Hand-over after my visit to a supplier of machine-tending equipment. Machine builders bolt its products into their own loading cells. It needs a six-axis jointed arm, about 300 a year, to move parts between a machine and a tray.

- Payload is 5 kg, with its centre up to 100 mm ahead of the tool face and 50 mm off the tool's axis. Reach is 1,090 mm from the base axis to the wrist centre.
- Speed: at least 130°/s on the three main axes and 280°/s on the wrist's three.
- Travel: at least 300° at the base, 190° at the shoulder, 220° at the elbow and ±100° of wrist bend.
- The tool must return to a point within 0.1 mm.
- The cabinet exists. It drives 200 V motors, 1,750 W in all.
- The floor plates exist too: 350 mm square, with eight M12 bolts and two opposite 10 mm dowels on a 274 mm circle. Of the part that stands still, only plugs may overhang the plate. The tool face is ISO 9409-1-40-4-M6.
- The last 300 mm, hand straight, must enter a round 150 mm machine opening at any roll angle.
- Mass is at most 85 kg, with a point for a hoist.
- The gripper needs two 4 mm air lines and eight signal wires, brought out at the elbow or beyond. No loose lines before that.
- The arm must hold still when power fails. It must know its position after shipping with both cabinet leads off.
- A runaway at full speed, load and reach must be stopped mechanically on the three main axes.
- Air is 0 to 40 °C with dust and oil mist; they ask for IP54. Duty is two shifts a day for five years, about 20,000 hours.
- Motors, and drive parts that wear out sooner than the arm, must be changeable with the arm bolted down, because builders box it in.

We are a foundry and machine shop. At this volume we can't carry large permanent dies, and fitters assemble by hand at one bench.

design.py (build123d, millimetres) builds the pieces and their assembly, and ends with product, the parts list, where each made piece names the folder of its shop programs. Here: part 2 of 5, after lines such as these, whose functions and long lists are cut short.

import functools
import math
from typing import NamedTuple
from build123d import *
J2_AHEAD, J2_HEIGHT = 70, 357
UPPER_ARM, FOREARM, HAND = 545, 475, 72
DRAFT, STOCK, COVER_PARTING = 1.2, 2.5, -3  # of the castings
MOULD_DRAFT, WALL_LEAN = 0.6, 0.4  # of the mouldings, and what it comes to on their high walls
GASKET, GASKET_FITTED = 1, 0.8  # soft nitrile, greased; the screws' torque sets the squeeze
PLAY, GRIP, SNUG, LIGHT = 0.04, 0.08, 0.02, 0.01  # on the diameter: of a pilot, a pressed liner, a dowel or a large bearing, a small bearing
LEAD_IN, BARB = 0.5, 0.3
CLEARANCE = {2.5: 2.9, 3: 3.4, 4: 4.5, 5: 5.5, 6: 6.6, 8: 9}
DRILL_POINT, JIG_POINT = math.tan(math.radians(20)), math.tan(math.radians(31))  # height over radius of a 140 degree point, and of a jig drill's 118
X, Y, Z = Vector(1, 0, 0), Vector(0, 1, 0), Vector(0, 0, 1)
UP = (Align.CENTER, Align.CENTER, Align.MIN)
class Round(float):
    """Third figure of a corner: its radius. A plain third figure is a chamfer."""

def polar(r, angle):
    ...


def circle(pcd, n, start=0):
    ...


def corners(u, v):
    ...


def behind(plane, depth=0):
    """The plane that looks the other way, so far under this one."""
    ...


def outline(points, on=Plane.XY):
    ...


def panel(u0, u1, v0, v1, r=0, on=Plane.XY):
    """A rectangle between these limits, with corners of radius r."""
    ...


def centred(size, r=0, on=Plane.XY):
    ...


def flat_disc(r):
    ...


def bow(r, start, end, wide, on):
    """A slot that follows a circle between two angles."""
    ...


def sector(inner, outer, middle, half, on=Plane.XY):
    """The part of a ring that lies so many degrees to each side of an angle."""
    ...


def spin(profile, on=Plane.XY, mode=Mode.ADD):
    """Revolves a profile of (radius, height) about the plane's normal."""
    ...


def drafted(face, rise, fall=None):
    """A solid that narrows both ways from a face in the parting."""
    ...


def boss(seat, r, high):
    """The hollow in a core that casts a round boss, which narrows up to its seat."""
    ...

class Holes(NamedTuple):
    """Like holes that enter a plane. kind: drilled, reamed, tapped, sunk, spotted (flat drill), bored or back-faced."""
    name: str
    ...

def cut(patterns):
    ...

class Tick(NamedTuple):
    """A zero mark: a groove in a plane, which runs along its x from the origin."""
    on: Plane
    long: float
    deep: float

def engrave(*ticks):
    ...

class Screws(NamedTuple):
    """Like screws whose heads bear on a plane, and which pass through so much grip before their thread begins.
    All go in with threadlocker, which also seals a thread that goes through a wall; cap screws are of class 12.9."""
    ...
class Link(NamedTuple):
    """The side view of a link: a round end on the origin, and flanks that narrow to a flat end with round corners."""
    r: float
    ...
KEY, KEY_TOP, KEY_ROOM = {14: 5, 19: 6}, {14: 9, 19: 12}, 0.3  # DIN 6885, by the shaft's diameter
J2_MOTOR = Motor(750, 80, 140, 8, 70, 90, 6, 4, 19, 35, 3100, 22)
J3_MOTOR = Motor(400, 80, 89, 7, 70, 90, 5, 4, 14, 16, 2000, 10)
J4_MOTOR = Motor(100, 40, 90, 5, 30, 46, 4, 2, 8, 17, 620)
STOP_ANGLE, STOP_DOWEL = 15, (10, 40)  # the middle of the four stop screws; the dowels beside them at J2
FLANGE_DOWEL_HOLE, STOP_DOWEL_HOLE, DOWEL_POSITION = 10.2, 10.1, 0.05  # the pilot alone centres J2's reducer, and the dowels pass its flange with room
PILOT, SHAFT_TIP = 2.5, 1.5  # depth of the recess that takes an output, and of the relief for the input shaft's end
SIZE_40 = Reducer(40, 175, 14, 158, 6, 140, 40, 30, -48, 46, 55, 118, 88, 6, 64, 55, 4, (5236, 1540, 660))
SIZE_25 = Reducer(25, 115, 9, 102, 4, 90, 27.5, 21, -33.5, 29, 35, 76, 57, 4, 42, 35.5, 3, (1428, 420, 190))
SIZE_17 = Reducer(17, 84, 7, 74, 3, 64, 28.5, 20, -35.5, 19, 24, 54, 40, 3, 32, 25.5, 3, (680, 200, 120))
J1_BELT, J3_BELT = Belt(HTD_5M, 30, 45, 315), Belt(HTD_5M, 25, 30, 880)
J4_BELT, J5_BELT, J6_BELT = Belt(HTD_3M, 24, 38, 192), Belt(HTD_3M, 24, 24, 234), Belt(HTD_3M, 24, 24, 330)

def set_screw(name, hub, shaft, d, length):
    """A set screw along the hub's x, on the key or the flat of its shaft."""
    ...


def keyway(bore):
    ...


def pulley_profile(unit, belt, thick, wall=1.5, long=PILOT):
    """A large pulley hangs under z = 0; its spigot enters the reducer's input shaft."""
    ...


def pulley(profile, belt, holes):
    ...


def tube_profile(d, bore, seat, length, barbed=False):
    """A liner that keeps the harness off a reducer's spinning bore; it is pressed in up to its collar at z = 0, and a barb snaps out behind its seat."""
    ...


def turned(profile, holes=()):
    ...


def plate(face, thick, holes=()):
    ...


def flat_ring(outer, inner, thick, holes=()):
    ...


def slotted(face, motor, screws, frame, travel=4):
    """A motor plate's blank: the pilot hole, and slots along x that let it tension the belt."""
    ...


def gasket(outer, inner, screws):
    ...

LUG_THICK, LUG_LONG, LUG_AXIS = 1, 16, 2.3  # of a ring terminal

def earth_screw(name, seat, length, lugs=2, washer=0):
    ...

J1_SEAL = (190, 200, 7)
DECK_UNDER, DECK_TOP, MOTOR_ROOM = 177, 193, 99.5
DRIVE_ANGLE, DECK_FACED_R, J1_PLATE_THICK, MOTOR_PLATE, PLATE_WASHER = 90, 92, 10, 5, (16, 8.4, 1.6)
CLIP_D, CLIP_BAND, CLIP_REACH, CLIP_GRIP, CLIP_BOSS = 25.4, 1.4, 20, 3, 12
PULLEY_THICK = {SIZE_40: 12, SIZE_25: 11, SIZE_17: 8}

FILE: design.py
def make_clip(d, reach, hole=5.3):
    r, bend = (d + CLIP_BAND) / 2, 1 + CLIP_BAND / 2
    middle, leg, end = r + CLIP_BAND / 2, CLIP_GRIP - CLIP_BAND / 2, reach + 6
    fall = math.degrees(math.asin((middle - leg - bend) / (r + bend)))
    knee = polar(r + bend, fall)[0]
    with BuildPart() as band:
        with BuildLine(Plane.XZ) as path:
            Line((end, CLIP_BAND / 2), (0, CLIP_BAND / 2))
            CenterArc((0, middle), r, -90, -270 - fall)
            CenterArc((knee, leg + bend), bend, 180 - fall, 90 + fall)
            Line((knee, leg), (end, leg))
        with BuildSketch(Plane((end, 0, CLIP_BAND / 2), Y, -X)):
            Rectangle(12, CLIP_BAND)
        sweep(path=path.line)
        with Locations((reach, 0)):
            Hole(hole / 2, 5)
    return band.part


def make_ring_terminal():
    with BuildPart() as terminal:
        with BuildSketch():
            Circle(4.25)
            Rectangle(9, 3.4, align=(Align.MIN, Align.CENTER))
            Circle(2.15, mode=Mode.SUBTRACT)
        extrude(amount=LUG_THICK)
        spin([(1.2, 7), (2.2, 7), (2.2, LUG_LONG), (1.2, LUG_LONG)], Plane((0, 0, LUG_AXIS), Y, X))
    return terminal.part


def make_dowel(d, length):
    return turned([(0, 0), (d / 2, 0, 0.1 * d), (d / 2, length, 0.1 * d), (0, length)])


# ---------------------------------------------------------------- shoulder and J2
TABLE_R, TABLE_THICK, TABLE_SPIGOT = J1_SEAL[0] / 2, 15, (60, 3)
TABLE_LUG, TABLE_LUG_HIGH = (85, TABLE_R, DRIVE_ANGLE + 90, 5.5), 13
J1_TUBE_D = 40
BARREL_R, BARREL_INSIDE, BARREL_END = 112, 104, 78
NECK_R, NECK_INSIDE, NECK_END, NECK_STEP = 109, 101, -89, -67
J2_SEAL, SLEEVE_WALL, SLEEVE_LONG, SLEEVE_X, BOND_GAP = (200, 210, 7), 2, 32, -77, 0.1  # the sleeve is the seal's track
BULKHEAD, BULKHEAD_BACK, END_OPENING = -50, -32, 88
SOLE_HALF, SOLE_GRIP, SOLE_BOLTS, SOLE_R = 62, 13, (-98, -82, -66, 58, 77, 103, 122), 82
SOLE_SLOT = (8, 6, 9)  # the slot is radial, so the dowel clocks the shoulder and the spigot centres it: length, width, depth
PAD, PAD_TOP, PAD_BLEND, LID_THICK = (-34, 76, -58, 18), 113, 4, 3
PAD_OPENING = [(u, v, Round(5)) for u, v in ((-22, 8), (-22, -21), (-6, -21), (-6, -48), (64, -48), (64, 8))]  # a key reaches the sole's screws through it
EYE, EYE_BOSS = (-20, -35), 89  # a thread for a lifting eye DIN 580 M10 under the plate, over the folded robot's centre of mass
HARNESS_R, HARNESS_ANGLE, HARNESS_SLOT = 94, -42, (13, 11)  # where the cables, with their plugs on, pass the bulkhead
# J2's loop rolls in a closed channel. Its fixed leg lies between a guide and the sleeve, its other leg in a trough that turns with the arm, so neither slides;
# the end stop's lug passes inside the channel's inner wall
CHANNEL, GUIDE_WALL, CHANNEL_GAP = (85, J2_SEAL[0] / 2 - SLEEVE_WALL), 2, 2
GUIDE_ARC, GUIDE_FLOOR, GUIDE_OPENING, GUIDE_POSTS, GUIDE_POST = (STOP_ANGLE + 180, 115), 15, 19, tuple(polar(93, STOP_ANGLE + a) for a in (85, 180, 275)), 10
# J2's end stop: a lug on the upper arm meets a slug of soft aluminium at either end of a dowelled steel block, 2 degrees past the range
# The drive's 550 N m is 7.3 kN there. A slug yields from 16 kN, and takes the 123 J of a fall at full speed and reach in 6 mm, at 26 kN (31 if the drive pushes on); it is then renewed.
# The two dowels bear 130 kN in shear; the block's tipping pulls a screw with 8 kN, which is under its preload.
J2_RANGE, J2_STOP, J2_STOP_FOOT, J2_STOP_THICK, J2_LUG_HALF = (-95, 95), (70.5, 87.5, STOP_ANGLE, 51), 12, 32, 29.5
J2_BUFFER, J2_BUFFER_SPIGOT, J2_BUFFER_AT, J2_DOWELS = (14, 24), (6, 5), (75.5, 23), tuple(polar(SIZE_40.pcd / 2, STOP_ANGLE + a) for a in (-30, 30))
MARK, MARK_THICK, MARK_SCREWS = (12, 34), 2, ((0, 11), (0, -11))
PORT_X, PORT_SEAT, SEALING_RING = 63, 107, (11.5, 8.2, 1)  # a plugged port, through which the closed body is tested for leaks or purged with air
J2_MOTOR_X, ADAPTER_FLANGE, ADAPTER_R = 20, 10, 73.5
# An Oldham coupling takes up the offset between the motor's bearings and the reducer's
INPUT_THICK, DISC_THICK, HUB_THICK, COUPLING_R, HUB_BOSS, END_PLAY = 8, 6, 4, 32, 17, 0.3
TONGUE_R, TONGUE_HIGH, TONGUE_SLOT, TONGUE_PLAY = 24, 3.5, 10, 0.05
CONE_FLANGE_R, CONE_FLANGE, CONE_ROOT, CONE_TIP, CONE_LONG, CONE_WALL = 100, 6, 71, 44, 152, 4
LOBE_OFF, LOBE_R, LOBE_LONG = 56, 24, 72

J1_SEAT_ABOVE = Plane((0, J2_AHEAD, DECK_TOP - J2_HEIGHT))
TABLE_SEAT = J1_SEAT_ABOVE.offset(SIZE_40.out_z)
SOLE = TABLE_SEAT.offset(TABLE_THICK)
J1_TUBE_SEAT = SOLE.offset(TABLE_SPIGOT[1])
J2_SEAT = Plane((BULKHEAD, 0, 0), Z, -X)
J2_STOP_SEAT = J2_SEAT.offset(SIZE_40.flange)
J2_STOP_REACH = 180 - (J2_RANGE[1] - J2_RANGE[0]) / 2 - 2 - J2_LUG_HALF
J2_BUFFER_FACES = [Plane(Rot(0, 0, STOP_ANGLE + side * J2_STOP_REACH) * Pos(J2_BUFFER_AT[0], -side * J2_BUFFER[1], J2_BUFFER_AT[1]) * Rot(-90 * side, 0, 0)) for side in (1, -1)]
J2_DOWEL_DEEP = STOP_DOWEL[1] - SIZE_40.flange - J2_STOP_FOOT
SLEEVE_SEAT = J2_SEAT.offset(BULKHEAD - SLEEVE_X)
INPUT_SEAT = J2_SEAT.offset(SIZE_40.in_z)
DISC_SEAT = INPUT_SEAT.offset(-INPUT_THICK - END_PLAY - DISC_THICK / 2)
HUB_SEAT = DISC_SEAT.offset(-DISC_THICK / 2 - END_PLAY - HUB_THICK)
HUB_LONG = HUB_SEAT.origin.X - J2_MOTOR_X + J2_MOTOR.shaft_end  # the hub is set flush with the shaft's end
ADAPTER_SEAT = Plane((BULKHEAD_BACK, 0, 0), Z, X)
J2_MOTOR_SEAT = Plane((J2_MOTOR_X, 0, 0), Y + Z, -X)
END_FACE, PAD_FACE = Plane((BARREL_END, 0, 0), Y - Z, X), Plane.XY.offset(PAD_TOP)
CONE_SEAT, LID_SEAT = END_FACE.offset(GASKET_FITTED), PAD_FACE.offset(GASKET_FITTED)
J2_MARK_SEAT = Plane((NECK_END + MARK[0] / 2, -107.5, 0), X, -Y)
PORT_FACE = Plane((PORT_X, -PORT_SEAT, 0), X, -Y)
SHOULDER_EARTH = Plane((J2_MOTOR_X, *polar(58, -45)), (0, *polar(1, -80)), X)
SOLE_DOWEL = SOLE.location * Pos(0, SOLE_R, -16)
SOLE_TICK = Tick(Plane(SOLE.origin + Y * (TABLE_R - 0.5), Y, -Z), 4, 5)

TABLE_SCREWS = SIZE_40.output_screws("Turntable screw", J1_SEAT_ABOVE, 16, 8)
SOLE_SCREWS = Screws("Shoulder screw", 8, 25, SOLE.offset(SOLE_GRIP), tuple(polar(SOLE_R, a) for a in SOLE_BOLTS), SOLE_GRIP)
J2_RING = SIZE_40.flange_screws("J2 reducer screw", J2_SEAT, 25)
J2_FLANGE_SCREWS = J2_RING._replace(spots=J2_RING.spots[3:-1])
J2_STOP_SCREWS = SIZE_40.stop_screws("J2 stop screw", J2_SEAT, 30, 5)
GUIDE_SCREWS = Screws("J2 guide screw", 3, 10, J2_SEAT.offset(3), GUIDE_POSTS, 3)
HUB_SCREWS = SIZE_40.input_screws("J2 hub screw", J2_SEAT, 8, INPUT_THICK / 2)
HUB_SET_SCREW = set_screw("J2 set screw", HUB_SEAT.offset(HUB_LONG - 10), J2_MOTOR.shaft, 4, 5)
SHOULDER_EARTH_SCREW = earth_screw("Shoulder earth screw", SHOULDER_EARTH, 10)
ADAPTER_SCREWS = Screws("J2 adapter screw", 6, 20, ADAPTER_SEAT.offset(ADAPTER_FLANGE), circle(SIZE_40.pcd, 6, 45), ADAPTER_FLANGE)
J2_MOTOR_SCREWS = J2_MOTOR.screws("J2 motor screw", J2_MOTOR_SEAT, 16)
CONE_SCREWS = Screws("Motor cover screw", 5, 14, CONE_SEAT.offset(CONE_FLANGE - 1), circle(188, 6, 30), CONE_FLANGE - 1 + GASKET_FITTED)
LID_SCREWS = Screws("Shoulder plate screw", 3, 10, LID_SEAT.offset(LID_THICK), tuple((u, v) for u in (PAD[0] + 7, PAD[1] - 7) for v in (PAD[2] + 6, PAD[3] - 6)), LID_THICK + GASKET_FITTED, "ISO10642")
J2_MARK_SCREWS = Screws("J2 mark screw", 3, 6, J2_MARK_SEAT.offset(MARK_THICK), MARK_SCREWS, MARK_THICK, "ISO7380")

TURNTABLE = [(J1_TUBE_D / 2, SHAFT_TIP), (SIZE_40.shaft / 2 + 1, SHAFT_TIP), (SIZE_40.shaft / 2 + 1, 0), (SIZE_40.out_d / 2, 0), (SIZE_40.out_d / 2, -PILOT, LEAD_IN),
             (TABLE_LUG[0], -PILOT), (TABLE_LUG[0], -PILOT - TABLE_LUG_HIGH), (TABLE_R, -PILOT - TABLE_LUG_HIGH), (TABLE_R, TABLE_THICK, LEAD_IN), ((TABLE_SPIGOT[0] - PLAY) / 2, TABLE_THICK),
             ((TABLE_SPIGOT[0] - PLAY) / 2, TABLE_THICK + TABLE_SPIGOT[1], LEAD_IN), (J1_TUBE_D / 2, TABLE_THICK + TABLE_SPIGOT[1], LEAD_IN)]
TURNTABLE_HOLES = [h.within(TABLE_SEAT) for h in (
    TABLE_SCREWS.counterbore(11, TABLE_THICK - TABLE_SCREWS.grip), TABLE_SCREWS.clearance(), SOLE_SCREWS.threads(TABLE_THICK + PILOT),
    Holes("Dowel", "reamed", SOLE, ((0, SOLE_R),), 6 - SNUG, TABLE_THICK + PILOT, True))]
J1_TUBE = tube_profile(J1_TUBE_D, 36, 15, 116)  # the shoulder traps its collar


def make_turntable():
    """Turned with a skirt, of which only the lug is left."""
    inner, outer, middle, half = TABLE_LUG
    with BuildPart() as table:
        spin(TURNTABLE)
        extrude(sector(inner - 1, outer + 1, middle + 180, 180 - half, Plane.XY.offset(-PILOT)), -TABLE_LUG_HIGH, mode=Mode.SUBTRACT)
        cut(TURNTABLE_HOLES)
    return table.part


def make_j1_tube():
    return turned(J1_TUBE)


SHOULDER_HOLES = [
    Holes("Reducer seat", "bored", J2_SEAT, ((0, 0),), SIZE_40.od + 2, 0, above=STOCK + 1),
    Holes("Sleeve seat", "bored", J2_SEAT.offset(BULKHEAD - NECK_END), ((0, 0),), J2_SEAL[0], SLEEVE_X - NECK_END, lead_in=LEAD_IN),
    Holes("Sleeve's shoulder", "bored", SLEEVE_SEAT, ((0, 0),), J2_SEAL[0] - SLEEVE_WALL, 6, True),
    Holes("Adapter seat", "back-faced", ADAPTER_SEAT, ((0, 0),), SIZE_40.od + 2, 0, above=STOCK + 1),
    Holes("Reducer bore", "bored", J2_SEAT, ((0, 0),), SIZE_40.body, BULKHEAD_BACK - BULKHEAD, True, lead_in=1),
    Holes("Turntable pilot", "bored", behind(SOLE), ((0, 0),), TABLE_SPIGOT[0], 5.5, lead_in=LEAD_IN),
    Holes("Harness way", "bored", behind(SOLE).offset(-5.5), ((0, 0),), J1_TUBE_D, 5, True),
    SOLE_SCREWS.counterbore(18, 12), SOLE_SCREWS.clearance().reverse(),
    J2_RING.threads(BULKHEAD_BACK - BULKHEAD), ADAPTER_SCREWS.threads(BULKHEAD_BACK - BULKHEAD).reverse(),
    Holes("Stop dowel", "reamed", J2_SEAT, J2_DOWELS, STOP_DOWEL[0] - SNUG, BULKHEAD_BACK - BULKHEAD, True),
    CONE_SCREWS.threads(), LID_SCREWS.threads(), J2_MARK_SCREWS.threads(9),
    Holes("Test port", "spotted", PORT_FACE, ((0, 0),), 13, 0, above=5), Holes("Test port", "tapped", PORT_FACE, ((0, 0),), 8, 22, True, pitch=1),
    Holes("Lifting eye", "tapped", PAD_FACE, (EYE,), 10, PAD_TOP - EYE_BOSS, True),
]
GUIDE_SEATS = Holes("Post of the guide", "spotted", J2_SEAT, GUIDE_POSTS, GUIDE_POST + 1, 0, above=STOCK + 3)
GUIDE_THREADS = GUIDE_SCREWS.threads()._replace(point=JIG_POINT)


@functools.cache
def shoulder_casting():
    """Parted on y = 0, with stock on both ends, the sole and the pad."""
    sole = SOLE.origin.Z
    with BuildPart() as shoulder:
        spin([(0, NECK_END - 8), (NECK_R, NECK_END - 8), (NECK_R, NECK_STEP, Round(4)), (BARREL_R, NECK_STEP + 3, Round(4)), (BARREL_R, BARREL_END - 2, Round(12)), (96, BARREL_END + 5), (0, BARREL_END + 8)], Plane.YZ)
        add(drafted(panel(NECK_END - 5.2, BARREL_END + 4.6, -150, 150, on=Plane.XZ), 130), mode=Mode.INTERSECT)
        barrel = shoulder.part
        with BuildPart() as pad:
            add(drafted(panel(*PAD[:2], 70, PAD_TOP + 3.5, on=Plane.XZ), -PAD[2], PAD[3]))
            fillet([e for e in pad.edges() if abs(e.tangent_at().Z) > 0.9 and abs(e.center().Y) > 1], 4)
        fillet(new_edges(barrel, pad.part, combined=shoulder.part), PAD_BLEND)
        with BuildPart():
            with Locations(SOLE):
                Cylinder(TABLE_R, 60)
            add(drafted(panel(-SOLE_HALF, SOLE_HALF, sole - 6, sole + 17.5, on=Plane.XZ), 200), mode=Mode.INTERSECT)
        with BuildSketch(SOLE.offset(5)):  # the harness rises in this neck
            Circle(30)
            Polygon((-32, -J2_AHEAD), (32, -J2_AHEAD), (30, 0), (-30, 0), align=None)
        extrude(amount=80)
    return shoulder.part


@functools.cache
def shoulder_core():
    bore, front, back, end = SIZE_40.body / 2 - STOCK, BULKHEAD - STOCK, BULKHEAD_BACK + STOCK, BARREL_END - 16
    mouth, (wide, half) = J2_SEAL[0] / 2 - STOCK, HARNESS_SLOT
    with BuildPart() as core:
        spin([(0, NECK_END - 35), (mouth, NECK_END - 35), (mouth, SLEEVE_X + 2), (NECK_INSIDE, SLEEVE_X + 6), (NECK_INSIDE, front, Round(4)), (bore, front), (bore, back), (BARREL_INSIDE, back, Round(4)),
              (BARREL_INSIDE, end, Round(4)), (END_OPENING, end), (END_OPENING, BARREL_END + 35), (0, BARREL_END + 35)], Plane.YZ)
        boss(behind(PORT_FACE, PORT_SEAT - END_OPENING), 7.5, 20)
        boss(Plane((*EYE, EYE_BOSS), X, -Z), 10, 20)
        extrude(outline(PAD_OPENING, Plane.XY.offset(80)), 60)
        with Locations(SOLE.offset(8)):
            Cylinder(J1_TUBE_D / 2 + 1.5, 70, align=UP)
        extrude(bow(HARNESS_R, HARNESS_ANGLE - half, HARNESS_ANGLE + half, wide, Plane.YZ.offset(front - 6)), back - front + 12, dir=X)
    return core.part


def sole_slot():
    """The floor of the slot that takes the turntable's dowel."""
    with BuildSketch() as slot:
        with Locations((0, SOLE_R)):
            SlotOverall(*SOLE_SLOT[:2], rotation=90)
    return SOLE.offset(SOLE_SLOT[2]) * slot.face()


def make_shoulder():
    with BuildPart() as shoulder:
        add(shoulder_casting())
        add(shoulder_core(), mode=Mode.SUBTRACT)
        split(bisect_by=Plane.YZ.offset(NECK_END), keep=Keep.TOP)
        split(bisect_by=Plane.YZ.offset(BARREL_END), keep=Keep.BOTTOM)
        split(bisect_by=SOLE, keep=Keep.TOP)
        split(bisect_by=PAD_FACE, keep=Keep.BOTTOM)
        extrude(panel(-10, MARK[0] / 2 + 1, -25, 25, on=J2_MARK_SEAT), 5, mode=Mode.SUBTRACT)
        cut([*SHOULDER_HOLES, GUIDE_SEATS, GUIDE_THREADS])
        extrude(sole_slot(), -SOLE_SLOT[2], mode=Mode.SUBTRACT)
        engrave(SOLE_TICK)
    return shoulder.part


LID = (PAD[0] + 1, PAD[1] - 1, *PAD[2:])
LID_HOLES = [h.within(LID_SEAT) for h in (LID_SCREWS.clearance(LID_THICK), LID_SCREWS.countersink())]
SLEEVE = [(J2_SEAL[0] / 2 - SLEEVE_WALL, 0, 1), ((J2_SEAL[0] - BOND_GAP) / 2, 0, 0.3), ((J2_SEAL[0] - BOND_GAP) / 2, SLEEVE_LONG, 1), (J2_SEAL[0] / 2 - SLEEVE_WALL, SLEEVE_LONG, LEAD_IN)]

J2_STOP_HOLES = [h.within(J2_STOP_SEAT) for h in (
    J2_STOP_SCREWS.counterbore(11, J2_STOP_THICK - 5), J2_STOP_SCREWS.clearance(5).reverse(), Holes("Dowel", "reamed", behind(J2_STOP_SEAT), tuple((u, -v) for u, v in J2_DOWELS), STOP_DOWEL_HOLE, J2_STOP_FOOT + 0.5))]
J2_SPIGOT_HOLES = [Holes("Slug", "reamed", face, ((0, 0),), J2_BUFFER_SPIGOT[0], J2_BUFFER_SPIGOT[1] + 1, point=JIG_POINT) for face in J2_BUFFER_FACES]
SLUG = [(0, -J2_BUFFER_SPIGOT[1]), ((J2_BUFFER_SPIGOT[0] + GRIP / 2) / 2, -J2_BUFFER_SPIGOT[1], LEAD_IN), ((J2_BUFFER_SPIGOT[0] + GRIP / 2) / 2, 0), (J2_BUFFER[0] / 2, 0), (J2_BUFFER[0] / 2, J2_BUFFER[1], LEAD_IN), (0, J2_BUFFER[1])]


def make_shoulder_plate():
    return plate(panel(*LID, 4), LID_THICK, LID_HOLES)


def make_shoulder_gasket():
    return gasket(panel(*LID, 4), outline(PAD_OPENING), LID_SCREWS)


def make_j2_sleeve():
    return turned(SLEEVE)


def j2_stop_tooth():
    """The high part of the block, whose ends are square to the slugs."""
    with BuildPart() as tooth:
        extrude(sector(*J2_STOP), J2_STOP_THICK, dir=Z)
        for face in J2_BUFFER_FACES:
            split(bisect_by=face, keep=Keep.BOTTOM)
    return tooth.part


def make_j2_stop():
    with BuildPart() as block:
        extrude(sector(*J2_STOP), J2_STOP_FOOT, dir=Z)
        add(j2_stop_tooth())
        cut([*J2_STOP_HOLES, *J2_SPIGOT_HOLES])
    return block.part


def make_j2_buffer():
    return turned(SLUG)


def guide_step():
    """The room under the guide's inner wall, which steps out round the heads of the reducer's screws. It leans 4 degrees, as the mould's halves shut on this cone."""
    inner, step = CHANNEL[0] - GUIDE_WALL, SIZE_40.flange + 6.5
    return [(inner - WALL_LEAN, step + 1.5), (inner + 1.5, step), (inner + 1.9, GUIDE_FLOOR)]


def make_j2_loop_guide():
    """A floor and an inner wall on three hollow posts. The floor is open where the harness comes in."""
    (wall, rim), floor, top = CHANNEL, GUIDE_FLOOR + GUIDE_WALL, BULKHEAD - SLEEVE_X + SLEEVE_LONG
    step, post = guide_step()[1][1], GUIDE_POST / 2
    with BuildPart() as guide:
        spin([*guide_step(), (rim - 0.5, GUIDE_FLOOR), (rim - 0.5, floor), (wall + 1.6, floor), (wall + 1.5, step + 1), (wall, step + 3), (wall - WALL_LEAN, top, LEAD_IN), (wall - GUIDE_WALL, top)])
        extrude(sector(wall - 8, rim + 5, *GUIDE_ARC, Plane.XY.offset(GUIDE_FLOOR)), top, taper=MOULD_DRAFT, mode=Mode.INTERSECT)
        extrude(sector(wall + 1.6, rim + 5, 90 - HARNESS_ANGLE, GUIDE_OPENING), floor, dir=Z, mode=Mode.SUBTRACT)
        for spot in GUIDE_POSTS:
            spin([(0, 0), (post - 0.2, 0), (post, GUIDE_FLOOR), (post, floor), (0, floor)], Plane((*spot, 0)))
            spin([(0, GUIDE_SCREWS.grip), (post - 2, GUIDE_SCREWS.grip), (post - 1.8, floor), (0, floor)], Plane((*spot, 0)), Mode.SUBTRACT)
        cut([GUIDE_SCREWS.clearance().within(J2_SEAT)])
    return guide.part


def make_zero_mark():
    u, v = MARK[0] / 2, MARK[1] / 2
    with BuildPart() as mark:
        with BuildSketch():
            add(outline([*((a, b, Round(1)) for a, b in ((-u, -v), (u, -v), (u, v), (-u, v))), (-u, 1.5), (3 - u, 0), (-u, -1.5)]))
            with Locations(*MARK_SCREWS):
                Circle(CLEARANCE[3] / 2, mode=Mode.SUBTRACT)
        extrude(amount=MARK_THICK)
    return mark.part


def make_screw_plug():
    with BuildPart() as plug:
        spin([(0, -8), (4, -8, 0.7), (4, -1.5), (3.2, -1.5), (3.2, 0), (6, 0), (6, 3, LEAD_IN), (0, 3)])
        with BuildSketch(Plane.XY.offset(3)):
            RegularPolygon(2, 6, major_radius=False)
        extrude(amount=-4, mode=Mode.SUBTRACT)
    return plug.part


ADAPTER_LONG, ADAPTER_END, O_RING, O_RING_ROOM = J2_MOTOR_X - BULKHEAD_BACK, 9, 2, (2.8, 1.6)
ADAPTER = [(J2_MOTOR.pilot / 2, ADAPTER_LONG, LEAD_IN), (J2_MOTOR.pilot / 2, ADAPTER_LONG - ADAPTER_END), (65, ADAPTER_LONG - ADAPTER_END, Round(2)), (65, 23), (SIZE_40.body / 2, 23),
           (SIZE_40.body / 2, O_RING_ROOM[1], 0.3), (SIZE_40.body / 2 + O_RING_ROOM[0], O_RING_ROOM[1]), (SIZE_40.body / 2 + O_RING_ROOM[0], 0), (86, 0, LEAD_IN),
           (86, ADAPTER_FLANGE, LEAD_IN), (ADAPTER_R, ADAPTER_FLANGE), (ADAPTER_R, ADAPTER_LONG, 2)]
ADAPTER_HOLES = [h.within(ADAPTER_SEAT) for h in (ADAPTER_SCREWS.clearance().reverse(), J2_MOTOR_SCREWS.threads(ADAPTER_END), SHOULDER_EARTH_SCREW.threads(ADAPTER_END))]
INPUT_RING = [(HUB_BOSS + 2, -INPUT_THICK, LEAD_IN), (COUPLING_R + 2, -INPUT_THICK, LEAD_IN), (COUPLING_R + 2, 0, LEAD_IN), ((SIZE_40.bore - PLAY) / 2, 0), ((SIZE_40.bore - PLAY) / 2, PILOT, LEAD_IN), (HUB_BOSS + 2, PILOT)]
INPUT_HOLES = [h.within(INPUT_SEAT) for h in (HUB_SCREWS.counterbore(8, INPUT_THICK - HUB_SCREWS.grip), HUB_SCREWS.clearance())]
DISC_HALF = [(COUPLING_R, DISC_THICK / 2 + TONGUE_HIGH, LEAD_IN), (TONGUE_R, DISC_THICK / 2 + TONGUE_HIGH), (TONGUE_R, DISC_THICK / 2), (HUB_BOSS + 1, DISC_THICK / 2)]
DISC = [*DISC_HALF, *((r, -z, *edge) for r, z, *edge in reversed(DISC_HALF))]
HUB = [(J2_MOTOR.shaft / 2, 0, LEAD_IN), (COUPLING_R, 0, LEAD_IN), (COUPLING_R, HUB_THICK, LEAD_IN), (HUB_BOSS, HUB_THICK), (HUB_BOSS, HUB_LONG, 1), (J2_MOTOR.shaft / 2, HUB_LONG)]
HUB_HOLES = [HUB_SET_SCREW.threads(HUB_BOSS - KEY_TOP[J2_MOTOR.shaft]).within(HUB_SEAT)]


def make_j2_adapter():
    return turned(ADAPTER, ADAPTER_HOLES)


def make_j2_input_ring():
    with BuildPart() as ring:
        spin(INPUT_RING)
        extrude(centred((3 * COUPLING_R, TONGUE_SLOT), on=Plane.XY.offset(-INPUT_THICK)), TONGUE_HIGH + LEAD_IN, mode=Mode.SUBTRACT)
        cut(INPUT_HOLES)
    return ring.part


def make_j2_coupling_disc():
    """Two tongues on each face, square to those on the other."""
    half, far = (TONGUE_SLOT - TONGUE_PLAY) / 2, COUPLING_R + 1
    with BuildPart() as disc:
        spin(DISC)
        for face in (Plane((0, 0, DISC_THICK / 2), X, Z), Plane((0, 0, -DISC_THICK / 2), Y, -Z)):
            for near, end in ((half, far), (-far, -half)):
                extrude(panel(-far, far, near, end, on=face), TONGUE_HIGH, mode=Mode.SUBTRACT)
    return disc.part


def make_j2_hub():
    with BuildPart() as hub:
        spin(HUB)
        keyway(J2_MOTOR.shaft)
        with BuildSketch():
            with PolarLocations(COUPLING_R, 2, 90):
                SlotCenterToCenter(2 * (COUPLING_R - TONGUE_R + 1), TONGUE_SLOT)
        extrude(amount=HUB_THICK, mode=Mode.SUBTRACT)
        cut(HUB_HOLES)
    return hub.part


CONE_HOLES = [h.within(CONE_SEAT) for h in (CONE_SCREWS.counterbore(9.5, 2), CONE_SCREWS.clearance(CONE_FLANGE - 1).reverse())]


def cone(wall, start):
    """The motor cover's taper, and the lobe at its root that takes the motor's plugs."""
    slope = (CONE_ROOT - CONE_TIP) / (CONE_LONG - CONE_FLANGE)
    with BuildPart() as body:
        spin([(0, start), (CONE_ROOT - wall + slope * (CONE_FLANGE - start), start), (CONE_TIP - wall + slope * wall, CONE_LONG - wall, Round(12 - wall)), (0, CONE_LONG - wall)])
        spin([(0, start), (LOBE_R - wall, start), (LOBE_R - wall - 4, LOBE_LONG - wall, Round(LOBE_R - wall - 7)), (0, LOBE_LONG - wall)], Plane((LOBE_OFF, 0, 0), -X, Z))
    return body.part


@functools.cache
def motor_cover_casting():
    with BuildPart() as cover:
        spin([(0, COVER_PARTING - 1), (CONE_FLANGE_R, COVER_PARTING - 1), (CONE_FLANGE_R + 0.3, COVER_PARTING), (CONE_FLANGE_R, CONE_FLANGE, Round(1)), (0, CONE_FLANGE)])
        add(cone(0, 0))
        fillet([e for e in cover.edges() if abs(e.center().Z - CONE_FLANGE) < 0.01 and e.radius < 90], 4)
    return cover.part


def motor_cover_core():
    with BuildPart() as core:
        add(cone(CONE_WALL, COVER_PARTING - 1))
        extrude(core.faces().sort_by(Axis.Z)[0], 35)
    return core.part


def make_motor_cover():
    with BuildPart() as cover:
        add(motor_cover_casting())
        add(motor_cover_core(), mode=Mode.SUBTRACT)
        split(bisect_by=Plane.XY, keep=Keep.TOP)
        cut(CONE_HOLES)
    return cover.part


def make_motor_gasket():
    return gasket(flat_disc(CONE_FLANGE_R), flat_disc(END_OPENING), CONE_SCREWS)


# ---------------------------------------------------------------- upper arm and J3
ARM = Link(108.4, 69.4, UPPER_ARM, 615, 44)
ARM_RIM, ARM_PARTING, ARM_BACK, ARM_WALL = -183, -158, -98, 5.5
RIM_WIDE, RIM_THICK = 16, 11
HUB_R, HUB_FACE = 114, -90
LOOP_ROOM, WEB, WEB_WINDOW = (63, 105), (-158, -150), (-25, 40)  # the harness rolls here
POST_HOLLOW, POST_GRIP = 53, 12
POST_LUG = (LOOP_ROOM[0] - 1, CHANNEL[0] - GUIDE_WALL - 2, 270 - STOP_ANGLE - sum(J2_RANGE) / 2, J2_LUG_HALF)
LUG_SIGHTS = tuple(polar(75, POST_LUG[2] + a) for a in (-J2_LUG_HALF - 6, J2_LUG_HALF + 6))  # with J2 at an end, a slug is seen through one of these holes
TROUGH_ARC, TROUGH_FLOOR, TROUGH_EARS, TROUGH_EAR = (-135, 110), 2, (-55, -165, -225), (75, 12, 3)  # an ear's radius, width and thickness
# A cast deck closes the arm's section from the hub to J3; its windows let the J3 motor and pulley in
# Without the cover the casting has 80 kN m/rad in torsion: 100 N across the forearm's end is 0.4 mm, and the mode with 5 kg lies at 28 Hz.
ARM_DECK, MOTOR_HATCH, PULLEY_HATCH = (-155, -150), (94, 138), 84
# Steel rings spread the heads' load on the castings, so that the output screws take their full torque and grip twice the drives' peak
J2_LOAD_RING, J3_LOAD_RING = (100, 74, 5), (67, 45, 4)
# J3's end stop: a dog on the reducer's flange runs in a groove in the elbow, and meets a slug of soft aluminium at either end, just past the range
# A slug bears the drive's peak. A run-away at full speed crushes it by 4 to 5 mm; it is then renewed.
J3_RANGE, J3_OVERRUN = (-95, 145), 1.3
DOG_FOOT, DOG_TOOTH, DOG_THICK, DOG_GRIP, DOG_HIGH = (45.5, 57.5, STOP_ANGLE, 52), 8, 8, 4, 16
PULLEY_FLANGE = (53, SIZE_25.bore + 0.2, 1.5)
KNUCKLE_R, KNUCKLE_FACE, KNUCKLE_BOSS, J3_X = 67.5, -78, 58, -71
J3_PLATE_X, J3_PLATE, J3_BOSSES = -117.5, (42, 64), corners(30, 55)
RIBS, CLIP_X, ARM_CLIPS = (270, 420), ARM_DECK[0], ((42, 270), (28, 420))
DECK_PAD = 10  # across the earth boss and the clips' pads; the pads run through to the arm's back, where risers feed them
# The leads that go through J3 part between the clips, so that its belt can be passed over their ends: diameter, length and places in the holder
BREAK_PLACE, BREAK_CLIP, BREAK_PLUGS, BREAK_UNIONS = (33, 345), (44.5, 31, 6.4), (18, 50, circle(20, 2, 90)), (9, 30, circle(29, 2))
ARM_LIP, ARM_DOME = 10, Link(102, 55, UPPER_ARM, 603, 36)
ARM_DOME_OUTSIDE = ((8, 0, 0), (20, 2, 22), (28.5, 8, 36), (33.5, 16, 40), (35, 24, 40))  # height, inset, shorter at the elbow
ARM_DOME_INSIDE = ((4, 4.2, 0), (16.5, 5.8, 21), (25.3, 11, 36), (29.8, 17.5, 40), (31, 24.5, 40))

POST_FACE = J2_SEAT.offset(SIZE_40.out_z)
POST_SEAT = POST_FACE.offset(POST_GRIP)
HUB_MOUTH = Plane.YZ.offset(HUB_FACE)
J3_SEAT = Plane((J3_X, 0, UPPER_ARM), -Z, X)
DOG_SEAT = J3_SEAT.offset(SIZE_25.flange)
J3_PULLEY_SEAT = J3_SEAT.offset(SIZE_25.in_z - PULLEY_FLANGE[2])
J3_FLANGE_SEATS = J3_PULLEY_SEAT, J3_PULLEY_SEAT.offset(-PULLEY_THICK[SIZE_25] - PULLEY_FLANGE[2])
J3_LANE = J3_PULLEY_SEAT.offset(-PULLEY_THICK[SIZE_25] / 2)
J3_MOTOR_SEAT = Plane((J3_PLATE_X - MOTOR_PLATE, 0, UPPER_ARM - J3_BELT.centres), -Z, X)
J3_DRIVER = J3_MOTOR_SEAT.offset(J3_LANE.origin.X - J3_MOTOR_SEAT.origin.X)
RIM_FACE = Plane((ARM_RIM, 0, 0), -Y, -X)
ARM_COVER_SEAT = RIM_FACE.offset(GASKET_FITTED)
ARM_CLIP_SEATS = [Plane((CLIP_X, y, z), Y, -X) for y, z in ARM_CLIPS]
BREAK_SEAT = Plane((CLIP_X, *BREAK_PLACE), -Y, -X)
BREAK_AXIS = Plane(BREAK_SEAT.offset(CLIP_BAND + BREAK_CLIP[0] / 2).origin)
ARM_EARTH = Plane((CLIP_X - 1, -35, sum(RIBS) / 2), -Z, -X)
TROUGH_SEAT = Plane.YZ.offset(WEB[1])
HUB_TICK = Tick(Plane((HUB_FACE + 2, -HUB_R, 0), -X, -Y), 24, 2.5)
J3_MARK_SEAT = Plane((KNUCKLE_FACE - MARK[0] / 2 - 0.5, -65, UPPER_ARM), -X, -Y)

POST_SCREWS_J2 = SIZE_40.output_screws("Upper arm screw", J2_SEAT, 25, POST_GRIP + J2_LOAD_RING[2])
J3_RING = SIZE_25.flange_screws("J3 reducer screw", J3_SEAT, 20)
J3_FLANGE_SCREWS = J3_RING._replace(spots=J3_RING.spots[3:-1])
DOG_SCREWS = SIZE_25.stop_screws("J3 stop screw", J3_SEAT, 25, DOG_GRIP)
J3_PULLEY_SCREWS = SIZE_25.input_screws("J3 pulley screw", J3_SEAT, 18, PULLEY_THICK[SIZE_25] + 2 * PULLEY_FLANGE[2])
ARM_EARTH_SCREW = earth_screw("Arm earth screw", ARM_EARTH, 10)
J3_MOTOR_SCREWS = J3_MOTOR.screws("J3 motor screw", J3_MOTOR_SEAT, 12)
J3_PLATE_SCREWS = Screws("J3 plate screw", 5, 14, behind(J3_MOTOR_SEAT), J3_BOSSES, MOTOR_PLATE)
J3_SET_SCREW = set_screw("J3 set screw", J3_DRIVER, J3_MOTOR.shaft, 4, 8)
ARM_CLIP_SCREWS = Screws("Arm clip screw", 5, 12, Plane((CLIP_X - CLIP_GRIP, 0, 0), -Y, -X), tuple((-y - CLIP_REACH, z) for y, z in ARM_CLIPS), CLIP_GRIP, "ISO7380")
BREAK_CLIP_SCREW = Screws("Break clip screw", 6, 12, BREAK_SEAT.offset(CLIP_GRIP), ((BREAK_CLIP[1], 0),), CLIP_GRIP, "ISO7380")
TROUGH_SCREWS = Screws("J2 trough screw", 4, 10, TROUGH_SEAT.offset(TROUGH_EAR[2]), tuple(polar(TROUGH_EAR[0], a) for a in TROUGH_EARS), TROUGH_EAR[2], "ISO7380")
ARM_COVER_SCREWS = Screws("Arm cover screw", 4, 14, ARM_COVER_SEAT.offset(5.5), ARM.inset(9).spots((110, 215, 320, 420, 520), (-58, 0), 25), 5.5 + GASKET_FITTED)
J3_MARK_SCREWS = Screws("J3 mark screw", 3, 6, J3_MARK_SEAT.offset(MARK_THICK), MARK_SCREWS, MARK_THICK, "ISO7380")

ARM_HOLES = [
    Holes("Pilot of the J2 output", "bored", behind(POST_FACE, PILOT), ((0, 0),), SIZE_40.out_d, PILOT, lead_in=LEAD_IN),
    Holes("Relief for the J2 shaft", "bored", behind(POST_FACE), ((0, 0),), SIZE_40.shaft + 2, SHAFT_TIP),
    Holes("Reducer bore", "bored", J3_SEAT, ((0, 0),), SIZE_25.body, 34, True, lead_in=1),
    Holes("Seat of the load ring", "bored", POST_SEAT, ((0, 0),), J2_LOAD_RING[0] + 1, 0, above=STOCK + 2),
    Holes("Plate boss", "spotted", J3_PLATE_SCREWS.threads().on, J3_BOSSES, 16, 0, above=3), Holes("Earth boss", "spotted", ARM_EARTH, ((0, 0),), 20, 0, above=3),
    Holes("Sight hole", "drilled", TROUGH_SEAT, LUG_SIGHTS, 10, WEB[1] - WEB[0], True).reverse(), TROUGH_SCREWS.threads(WEB[1] - WEB[0]).reverse(), BREAK_CLIP_SCREW.threads(CLIP_BOSS),
    POST_SCREWS_J2.clearance(POST_GRIP)._replace(on=POST_SEAT).reverse(), DOG_SCREWS._replace(spots=J3_RING.spots).threads(), J3_PLATE_SCREWS.threads(), ARM_EARTH_SCREW.threads(),
    ARM_CLIP_SCREWS.threads(), ARM_COVER_SCREWS.threads(), J3_MARK_SCREWS.threads(),
]


@functools.cache
def upper_arm_casting():
    """Parted across the joint axes, with stock on the rim and on both hubs."""
    with BuildPart() as arm:
        add(drafted(ARM.face(Plane.YZ.offset(ARM_PARTING)), ARM_BACK - ARM_PARTING, ARM_PARTING - ARM_RIM + STOCK))
        fillet(arm.faces().sort_by(Axis.X)[-1].edges(), 4)
        spin([(0, ARM_PARTING - 5), (ARM.r - 1, ARM_PARTING - 5), (HUB_R, ARM_PARTING), (HUB_R - 1.5, HUB_FACE + STOCK), (0, HUB_FACE + STOCK)], Plane.YZ)
        post = POST_FACE.origin.X + PILOT + STOCK
        spin([(0, HUB_FACE), (LOOP_ROOM[0] + 1, HUB_FACE), (LOOP_ROOM[0] + 0.5, post), (0, post)], Plane.YZ)
        extrude(sector(*POST_LUG, HUB_MOUTH), post - HUB_FACE)
        spin([(0, ARM_BACK - 5), (KNUCKLE_R + 0.3, ARM_BACK - 5), (KNUCKLE_R - 0.3, KNUCKLE_FACE, Round(1.5)), (KNUCKLE_BOSS + 0.1, KNUCKLE_FACE), (KNUCKLE_BOSS - 0.1, J3_X + STOCK), (0, J3_X + STOCK)],
             Plane((0, 0, UPPER_ARM), Y, X))
    return arm.part


@functools.cache
def upper_arm_core():
    floor, ledge, mouth = ARM_BACK - ARM_WALL, ARM_RIM + RIM_THICK, J2_SEAL[1] / 2 - STOCK
    with BuildPart() as core:
        add(drafted(ARM.inset(ARM_WALL).face(Plane.YZ.offset(ARM_PARTING)), ARM_DECK[0] - ARM_PARTING, ARM_PARTING - ledge))
        extrude(ARM.inset(ARM_WALL).face(Plane.YZ.offset(ARM_DECK[1])), floor - ARM_DECK[1], taper=DRAFT)
        fillet([edge for face in core.faces() if abs(face.normal_at().X) > 0.99 for edge in face.edges()], 2.5)
        with BuildSketch(Plane.YZ.offset(ARM_DECK[0])):
            with Locations((0, J3_MOTOR_SEAT.origin.Z)):
                RectangleRounded(*MOTOR_HATCH[::-1], 10)
            with Locations((0, UPPER_ARM)):
                Circle(PULLEY_HATCH / 2)
        extrude(amount=ARM_DECK[1] - ARM_DECK[0])
        extrude(ARM.inset(RIM_WIDE).face(RIM_FACE.offset(-RIM_THICK - 1)), 40)
        spin([(0, WEB[0]), (LOOP_ROOM[1] + 6, WEB[0], Round(6)), (LOOP_ROOM[1] + 6, 0), (0, 0)], Plane.YZ, Mode.SUBTRACT)
        for u, v in J3_BOSSES:
            boss(Plane(J3_MOTOR_SEAT.from_local_coords((u, v, MOTOR_PLATE - 2)), Y, -X), 7, 20)
        for spot in ARM_COVER_SCREWS.spots:  # these keep the cover's threads blind
            boss(Plane(RIM_FACE.from_local_coords((*spot, -RIM_THICK - 3.5)), Y, X), 5, 5)
        boss(ARM_EARTH.offset(2), DECK_PAD / 2, CLIP_BOSS + 3)
        boss(Plane(BREAK_SEAT.from_local_coords((BREAK_CLIP[1], 0, -CLIP_BOSS)), Y, X), 7, CLIP_BOSS - 1)
        for z in RIBS:  # the belt runs between them
            for way in (1, -1):
                extrude(outline([(ARM_DECK[1], way * 110), (ARM_DECK[1], way * 45), (floor + 1, way * 30), (floor + 1, way * 110)], Plane.XY.offset(z)), 2.5, both=True, mode=Mode.SUBTRACT)
        for y, z in ARM_CLIPS:
            extrude(panel(y + 11, y + 55, z - DECK_PAD / 2, z + DECK_PAD / 2, 3, Plane.YZ.offset(CLIP_X)), floor - CLIP_X + 1, mode=Mode.SUBTRACT)
        spin([(LOOP_ROOM[0], WEB[1], Round(4)), (LOOP_ROOM[1], WEB[1], Round(4)), (LOOP_ROOM[1], HUB_FACE - 14), (mouth, HUB_FACE - 10), (mouth, HUB_FACE + 30), (LOOP_ROOM[0], HUB_FACE + 30)], Plane.YZ)
        extrude(sector(*POST_LUG, Plane.YZ.offset(WEB[1])), POST_FACE.origin.X + PILOT + STOCK - WEB[1], mode=Mode.SUBTRACT)
        hollow = POST_SEAT.origin.X - STOCK
        spin([(0, WEB[0] - 1), (POST_HOLLOW, WEB[0] - 1), (POST_HOLLOW, hollow, Round(3)), (0, hollow)], Plane.YZ)
        extrude(bow(88, *WEB_WINDOW, 24, Plane.YZ.offset(WEB[0] - 1)), WEB[1] - WEB[0] + 6, dir=X)
        spin([(0, -35), (SIZE_25.body / 2 - STOCK, -35), (SIZE_25.body / 2 - STOCK, 25), (0, 25)], J3_SEAT)
    return core.part


def make_upper_arm():
    with BuildPart() as arm:
        add(upper_arm_casting())
        add(upper_arm_core(), mode=Mode.SUBTRACT)
        split(bisect_by=RIM_FACE, keep=Keep.BOTTOM)
        split(bisect_by=J3_SEAT, keep=Keep.BOTTOM)
        post, seat, floor = POST_FACE.origin.X + PILOT, J2_SEAL[1] / 2, HUB_FACE - J2_SEAL[2]
        spin([(0, post), (90, post), (90, floor), (seat, floor), (seat, HUB_FACE, LEAD_IN), (120, HUB_FACE), (120, -60), (0, -60)], Plane.YZ, Mode.SUBTRACT)  # with the seal's seat
        extrude(panel(-8, MARK[0] / 2 + 1, -25, 25, on=J3_MARK_SEAT), 5, mode=Mode.SUBTRACT)
        cut(ARM_HOLES)
        engrave(HUB_TICK)
    return arm.part


def make_j2_loop_trough():
    """Two walls and a floor, on three ears. It ends where the harness leaves through the web."""
    (inner, outer), (r, wide, thick), high = CHANNEL, TROUGH_EAR, SLEEVE_X - SLEEVE_LONG - CHANNEL_GAP - WEB[1]
    with BuildPart() as trough:
        spin([(inner - GUIDE_WALL - WALL_LEAN, 0), (outer + GUIDE_WALL + WALL_LEAN, 0), (outer + GUIDE_WALL, high), (outer + WALL_LEAN, high, LEAD_IN), (outer, TROUGH_FLOOR, Round(1)),
              (inner, TROUGH_FLOOR, Round(1)), (inner - WALL_LEAN, high, LEAD_IN), (inner - GUIDE_WALL, high)])
        extrude(sector(inner - 5, outer + 5, *TROUGH_ARC), high + 1, taper=MOULD_DRAFT, mode=Mode.INTERSECT)
        for angle in TROUGH_EARS:
            extrude(outline([(inner - 1, -wide / 2), (inner - 1, wide / 2), *((r - wide / 2, v, Round(5)) for v in (wide / 2, -wide / 2))], Plane.XY.rotated((0, 0, angle))), thick)
        cut([TROUGH_SCREWS.clearance().within(TROUGH_SEAT)])
    return trough.part


def cover_casting(link, lip, dome, crown, blend=0):
    """A lip that follows its link and a crown, with stock under z = 0."""
    with BuildPart() as cover:
        add(drafted(link.inset(0.5).face(Plane.XY.offset(COVER_PARTING)), lip - COVER_PARTING, 1))
        fillet(cover.faces().sort_by(Axis.Z)[-1].edges(), min(lip / 2, 3))
        loft([dome.inset(by, shorter).face(Plane.XY.offset(z)) for z, by, shorter in crown])
        if blend:
            fillet(cover.faces().filter_by(Plane.XY).sort_by(Axis.Z)[1].inner_wires()[0].edges(), blend)
    return cover.part


def cover_core(dome, crown, bosses=()):
    with BuildPart() as core:
        loft([dome.inset(by, shorter).face(Plane.XY.offset(z)) for z, by, shorter in crown])
        z, by, _ = crown[0]
        loft([dome.inset(by - 0.3).face(Plane.XY.offset(-18)), dome.inset(by).face(Plane.XY.offset(z))])
        for spot in bosses:
            boss(Plane((*spot, -20), X, -Z), 6, 50)
    return core.part


def domed_cover(casting, core, holes):
    with BuildPart() as cover:
        add(casting)
        add(core, mode=Mode.SUBTRACT)
        split(bisect_by=Plane.XY, keep=Keep.TOP)
        cut(holes)
    return cover.part


ARM_COVER_HOLES = [h.within(ARM_COVER_SEAT) for h in (ARM_COVER_SCREWS.counterbore(8, 25), ARM_COVER_SCREWS.clearance(5.5).reverse())]


def arm_cover_casting():
    return cover_casting(ARM, ARM_LIP, ARM_DOME, ARM_DOME_OUTSIDE, 2)


def arm_cover_core():
    return cover_core(ARM_DOME, ARM_DOME_INSIDE, ARM_COVER_SCREWS.spots)


def make_arm_cover():
    return domed_cover(arm_cover_casting(), arm_cover_core(), ARM_COVER_HOLES)


def make_arm_gasket():
    return gasket(ARM.inset(0.6).face(), ARM.inset(RIM_WIDE).face(), ARM_COVER_SCREWS)


J3_PLATE_HOLES = [J3_MOTOR_SCREWS.threads(MOTOR_PLATE).within(J3_MOTOR_SEAT)]


def make_j3_motor_plate():
    u, v = J3_PLATE
    return plate(slotted(panel(-u, u, -v, v, 6), J3_MOTOR, J3_PLATE_SCREWS, J3_MOTOR_SEAT), MOTOR_PLATE, J3_PLATE_HOLES)


J3_PULLEY = pulley_profile(SIZE_25, J3_BELT, PULLEY_THICK[SIZE_25], long=PILOT + PULLEY_FLANGE[2])
J3_PULLEY_HOLES = [J3_PULLEY_SCREWS.clearance(PULLEY_THICK[SIZE_25])._replace(on=J3_PULLEY_SCREWS.on.offset(-PULLEY_FLANGE[2])).within(J3_PULLEY_SEAT)]
J2_LOAD_HOLES = [POST_SCREWS_J2.clearance(J2_LOAD_RING[2]).within(POST_SEAT)]
DOG_HOLES = [h.within(DOG_SEAT) for h in (DOG_SCREWS.counterbore(8, DOG_THICK - DOG_GRIP), DOG_SCREWS.clearance(DOG_GRIP))]


def make_j3_pulley():
    return pulley(J3_PULLEY, J3_BELT, J3_PULLEY_HOLES)


def make_j3_pulley_flange():
    return flat_ring(*PULLEY_FLANGE, [J3_PULLEY_SCREWS.clearance().within(J3_FLANGE_SEATS[1])])


def make_j2_load_ring():
    return flat_ring(*J2_LOAD_RING, J2_LOAD_HOLES)


def make_j3_stop():
    with BuildPart() as dog:
        extrude(sector(*DOG_FOOT), DOG_THICK)
        extrude(sector(*DOG_FOOT[:3], DOG_TOOTH), DOG_HIGH)
        cut(DOG_HOLES)
    return dog.part


# ---------------------------------------------------------------- elbow and J4
ELBOW_FRONT, ELBOW_REAR, ELBOW_LEFT, ELBOW_RIGHT, ELBOW_TOP, ELBOW_BOTTOM = -158, 78, -76.5, 80, 87, -72
FRONT_HALF, FRONT_LOW, FRONT_EAVE, FRONT_RIDGE = 58, -58, 50, (37, 81)
LEFT_KNEE, RIGHT_KNEE, APEX, EAVE = -73, -112, (53, -85), 55
ELBOW_WALL, ELBOW_EDGE, FRONT_WALL, SIDE_FLANGE = 5.5, 6, 14, 12.5
RECESS_R, ELBOW_GRIP, ELBOW_PAD = 60, 11, (-76, 36, -36, 36)
SIDE_OPENING, SIDE_COVER_THICK = (-94, 52, -41, 39), 8
SIDE_COVER = [(u, v, Round(10)) for u, v in ((-121, -54), (66, -54), (66, 66), (-62, 66), (-121, 51))]
SIDE_RIM, ROOF_LEDGE = (66, -124, 72, -56, 68.5), (55, 56, 88)  # the cover's rim: inner face, front, rear, bottom, top; the ledge: right end, front, top
HAND_PORTS = ((-15, 8), (-35, 8), (-55, 8))  # two for air and one for signals
BELT_WINDOW, BELT_COVER, BELT_COVER_THICK = (-24, 24, 57, 71), ((51, 53.5), (36, 80.5)), 8
GROOVE_R, GROOVE_WIDE, GROOVE_DEEP = 51.5, 14, 8  # for the dog of J3's stop
J3_BUFFER_WIDE = 8  # a slug lies along the groove, with room to spread at its sides
J3_BUFFER_FACES = {side: STOP_ANGLE - a + side * (J3_OVERRUN + DOG_TOOTH) for a, side in zip(reversed(J3_RANGE), (-1, 1))}
GROOVE_ENDS = [face + side * math.degrees(math.asin(GROOVE_WIDE / 2 / GROOVE_R)) for side, face in J3_BUFFER_FACES.items()]
BRACKET_THICK, BRACKET_BEND, BRACKET_END, J4_MOTOR_Y = 4, 4, 24, -106
BRACKET_FOOT = ((-88, 70), (-66, 31), (-36, 31), (-36, -6), (-56, -6), (-88, 28))
BRACKET_WASHER = (10, 5.3, 1)  # bridges the slot under each screw's head
BRACKET_GRIP = BRACKET_THICK + BRACKET_WASHER[2]
J3_TUBE_D, J4_TUBE_D = 24, 16.5
ELBOW_CLIP, WIDE_CLIP = (28, 18), (38.1, 27, 6.4)  # the clip's place; its diameter, reach and hole
# No two of the wrist's couplings mate: power and encoder have different shells, and J5 and J6 different keys, which one or two rings mark
COUPLING_SHELLS, COUPLING_LONG, COUPLINGS, HOLDER_HOLE, HOLDER_SQUEEZE = (10.5, 9), 48, circle(24.5, 4), 11, 0.3
COLLAR_FLANGE_R, COLLAR_R, COLLAR_LONG, COLLAR_FLAT = 57, 45.3, 130, 52.5
NOSE_BEARING, NOSE_BEARING_Z, NOSE_SEAL, RING_GROOVE = (60, 78, 10), 98, (65, 80, 8), (58.4, 1.6)
SPINDLE_BORE, SPINDLE_FLOOR, SPINDLE_FLANGE, SPINDLE_END = 48, 8, (72, 13), 133.5
THIN, THICK, EARTH, PAIR = 4, 7, 2.4, 2  # diameters of the leads
BUSH_Z, BUSH_HOLES, BUSH_GRIP = 120, circle(12, 5, -90), 0.9  # the earth's hole is the first; each has this share of its lead's diameter

J3_SEAT_INSIDE = Plane((J3_X, 0, 0), -Z, X)
ELBOW_PAD_FACE = Plane.YZ.offset(J3_X + SIZE_25.out_z + ELBOW_GRIP)
RECESS_FLOOR = Plane.YZ.offset(J3_X + SIZE_25.out_z - PILOT)
J3_BUFFER_SEATS = [RECESS_FLOOR.location * Pos(*polar(GROOVE_R, end)) * Rot(0, 0, face + 90 * side) for end, (side, face) in zip(GROOVE_ENDS, J3_BUFFER_FACES.items())]
SIDE_FACE = Plane.YZ.offset(ELBOW_RIGHT)
SIDE_COVER_SEAT = SIDE_FACE.offset(GASKET_FITTED)

FRONT_FACE = Plane((0, ELBOW_FRONT, 0), X, -Y)
BELT_COVER_SEAT = FRONT_FACE.offset(GASKET_FITTED)
J4_SEAT = Plane(FRONT_FACE.origin, Z, -Y)
J4_PULLEY_SEAT = J4_SEAT.offset(SIZE_17.in_z)
J4_LANE = J4_PULLEY_SEAT.offset(-4.5)
J4_MOTOR_SEAT = Plane((0, J4_MOTOR_Y, J4_BELT.centres), -Z, -Y)
J4_DRIVER = J4_MOTOR_SEAT.offset(J4_MOTOR_Y - J4_LANE.origin.Y)
ELBOW_CLIP_SEAT = Plane((*ELBOW_CLIP, 0), Y, X)
ELBOW_CLIP_AXIS = Plane(ELBOW_CLIP_SEAT.offset(CLIP_BAND + WIDE_CLIP[0] / 2).origin)
ELBOW_EARTH = Plane((ELBOW_PAD_FACE.origin.X, -40, -11), -Z, X)
ELBOW_TICK = Tick(Plane((ELBOW_LEFT, -RECESS_R - 3, 0), -Y, -X), 14, 1)
COLLAR_TICK = Tick(Plane((0, COLLAR_R - 0.2, COLLAR_LONG), Y, Z), 3, 5)

ELBOW_SCREWS = SIZE_25.output_screws("Elbow screw", J3_SEAT_INSIDE, 20, ELBOW_GRIP + J3_LOAD_RING[2])
ELBOW_EARTH_SCREW = earth_screw("Elbow earth screw", ELBOW_EARTH, 10)
J4_FLANGE_SCREWS = SIZE_17.flange_screws("J4 reducer screw", J4_SEAT, 14)
J4_PULLEY_SCREWS = SIZE_17.input_screws("J4 pulley screw", J4_SEAT, 12, PULLEY_THICK[SIZE_17])
J4_MOTOR_SCREWS = J4_MOTOR.screws("J4 motor screw", J4_MOTOR_SEAT, 10)
J4_SET_SCREW = set_screw("J4 set screw", J4_DRIVER, J4_MOTOR.shaft, 3, 5)
BRACKET_SCREWS = Screws("Bracket screw", 5, 16, ELBOW_PAD_FACE.offset(BRACKET_GRIP), ((-44, 2.5), (-44, 22.5)), BRACKET_GRIP)
ELBOW_CLIP_SCREW = Screws("Elbow clip screw", 6, 12, ELBOW_CLIP_SEAT.offset(CLIP_GRIP), ((WIDE_CLIP[1], 0),), CLIP_GRIP, "ISO7380")
COLLAR_SCREWS = Screws("Collar screw", 4, 14, FRONT_FACE.offset(4), circle(100, 8, 22.5), 4)
BELT_COVER_SCREWS = Screws("Belt cover screw", 4, 12, BELT_COVER_SEAT.offset(3.5), ((31, 74), (-31, 74), (-40, 60), (40, 60)), 3.5 + GASKET_FITTED)
SIDE_COVER_SCREWS = Screws("Elbow cover screw", 4, 12, SIDE_COVER_SEAT.offset(3.5), ((-111, -45), (-28, -46), (56, -46), (56, 56), (-28, 56), (-111, 42)), 3.5 + GASKET_FITTED)

ELBOW_HOLES = [
    Holes("Recess for the J3 reducer", "bored", behind(Plane.YZ.offset(ELBOW_LEFT)), ((0, 0),), 2 * RECESS_R, J3_X + SIZE_25.out_z - PILOT - ELBOW_LEFT, lead_in=LEAD_IN),
    Holes("Pilot of the J3 output", "bored", behind(J3_SEAT_INSIDE.offset(SIZE_25.out_z), PILOT), ((0, 0),), SIZE_25.out_d, PILOT, lead_in=LEAD_IN),
    Holes("Relief for the J3 shaft", "bored", behind(J3_SEAT_INSIDE.offset(SIZE_25.out_z)), ((0, 0),), SIZE_25.shaft + 2, SHAFT_TIP),
    Holes("Tube bore", "bored", behind(J3_SEAT_INSIDE.offset(SIZE_25.out_z + SHAFT_TIP)), ((0, 0),), J3_TUBE_D, ELBOW_GRIP - SHAFT_TIP, True),
    Holes("Reducer bore", "bored", J4_SEAT, ((0, 0),), SIZE_17.body, FRONT_WALL, True, lead_in=LEAD_IN),
    ELBOW_SCREWS.clearance().reverse(), BRACKET_SCREWS.threads(ELBOW_GRIP + PILOT).reverse(), ELBOW_EARTH_SCREW.threads(ELBOW_GRIP + PILOT).reverse(), ELBOW_CLIP_SCREW.threads(CLIP_BOSS),
    J4_FLANGE_SCREWS.threads(), COLLAR_SCREWS.threads(), BELT_COVER_SCREWS.threads(), SIDE_COVER_SCREWS.threads(),
]
J3_LOAD_HOLES = [ELBOW_SCREWS.clearance(J3_LOAD_RING[2]).within(ELBOW_PAD_FACE)]


def stop_groove():
    """The floor of the groove that the dog runs in."""
    return bow(GROOVE_R, *GROOVE_ENDS, GROOVE_WIDE, RECESS_FLOOR.offset(GROOVE_DEEP))


def elbow_facets():
    """Each facet as a plane that looks outward; upright ones lean both ways from the parting on z = 0."""
    front, ridge, (apex, crest), top = ELBOW_FRONT, FRONT_RIDGE, APEX, ELBOW_TOP
    upright = [((0, front - 4), (1, front - 4)), ((0, ELBOW_REAR), (1, ELBOW_REAR)), ((ELBOW_LEFT - 4, 0), (ELBOW_LEFT - 4, 1)), ((ELBOW_RIGHT + 4, 0), (ELBOW_RIGHT + 4, 1)),
               ((-FRONT_HALF - 1, front), (ELBOW_LEFT - 1, LEFT_KNEE)), ((FRONT_HALF + 1, front), (ELBOW_RIGHT + 1, RIGHT_KNEE))]
    sloping = [((0, front, ridge[1]), (1, front, ridge[1]), (0, crest, top)), ((0, crest, top), (1, crest, top), (0, ELBOW_REAR, top - 4)),
               ((0, front, FRONT_LOW), (1, front, FRONT_LOW), (0, -30, ELBOW_BOTTOM)), ((0, -30, ELBOW_BOTTOM), (1, -30, ELBOW_BOTTOM), (0, ELBOW_REAR, ELBOW_BOTTOM - 1)),
               ((0, ELBOW_REAR, -48), (1, ELBOW_REAR, -48), (0, 52, ELBOW_BOTTOM)), ((0, ELBOW_REAR, 66), (1, ELBOW_REAR, 66), (0, 58, top - 3)),
               ((-FRONT_HALF, front, FRONT_EAVE), (ELBOW_LEFT, LEFT_KNEE, FRONT_EAVE + 2), (-apex, crest, top)), ((ELBOW_LEFT, LEFT_KNEE, FRONT_EAVE + 2), (ELBOW_LEFT, 20, top - 7), (-apex, crest, top)),
               ((ELBOW_RIGHT, RIGHT_KNEE, EAVE + 2), (ELBOW_RIGHT, ELBOW_REAR, EAVE + 2), (apex, crest, top)),
               *(((way * FRONT_HALF, front, FRONT_EAVE), (way * ridge[0], front, ridge[1]), (way * apex, crest, top)) for way in (1, -1))]
    planes = []
    for a, b, c in [*(((*p, 0), (*q, 0), (*p, 1)) for p, q in upright), *sloping]:
        out = (Vector(b) - Vector(a)).cross(Vector(c) - Vector(a)).normalized()
        out *= math.copysign(1, out.dot(Vector(a)))
        planes += [Plane(a, z_dir=out + Z * lean * math.tan(math.radians(DRAFT))) for lean in ((0,) if out.Z else (1, -1))]
    return planes


def faceted(facets, inset, edge):
    with BuildPart() as body:
        Box(500, 500, 500)
        for facet in facets:
            split(bisect_by=facet.offset(-inset - edge), keep=Keep.BOTTOM)
        offset(amount=edge)
    return body.part
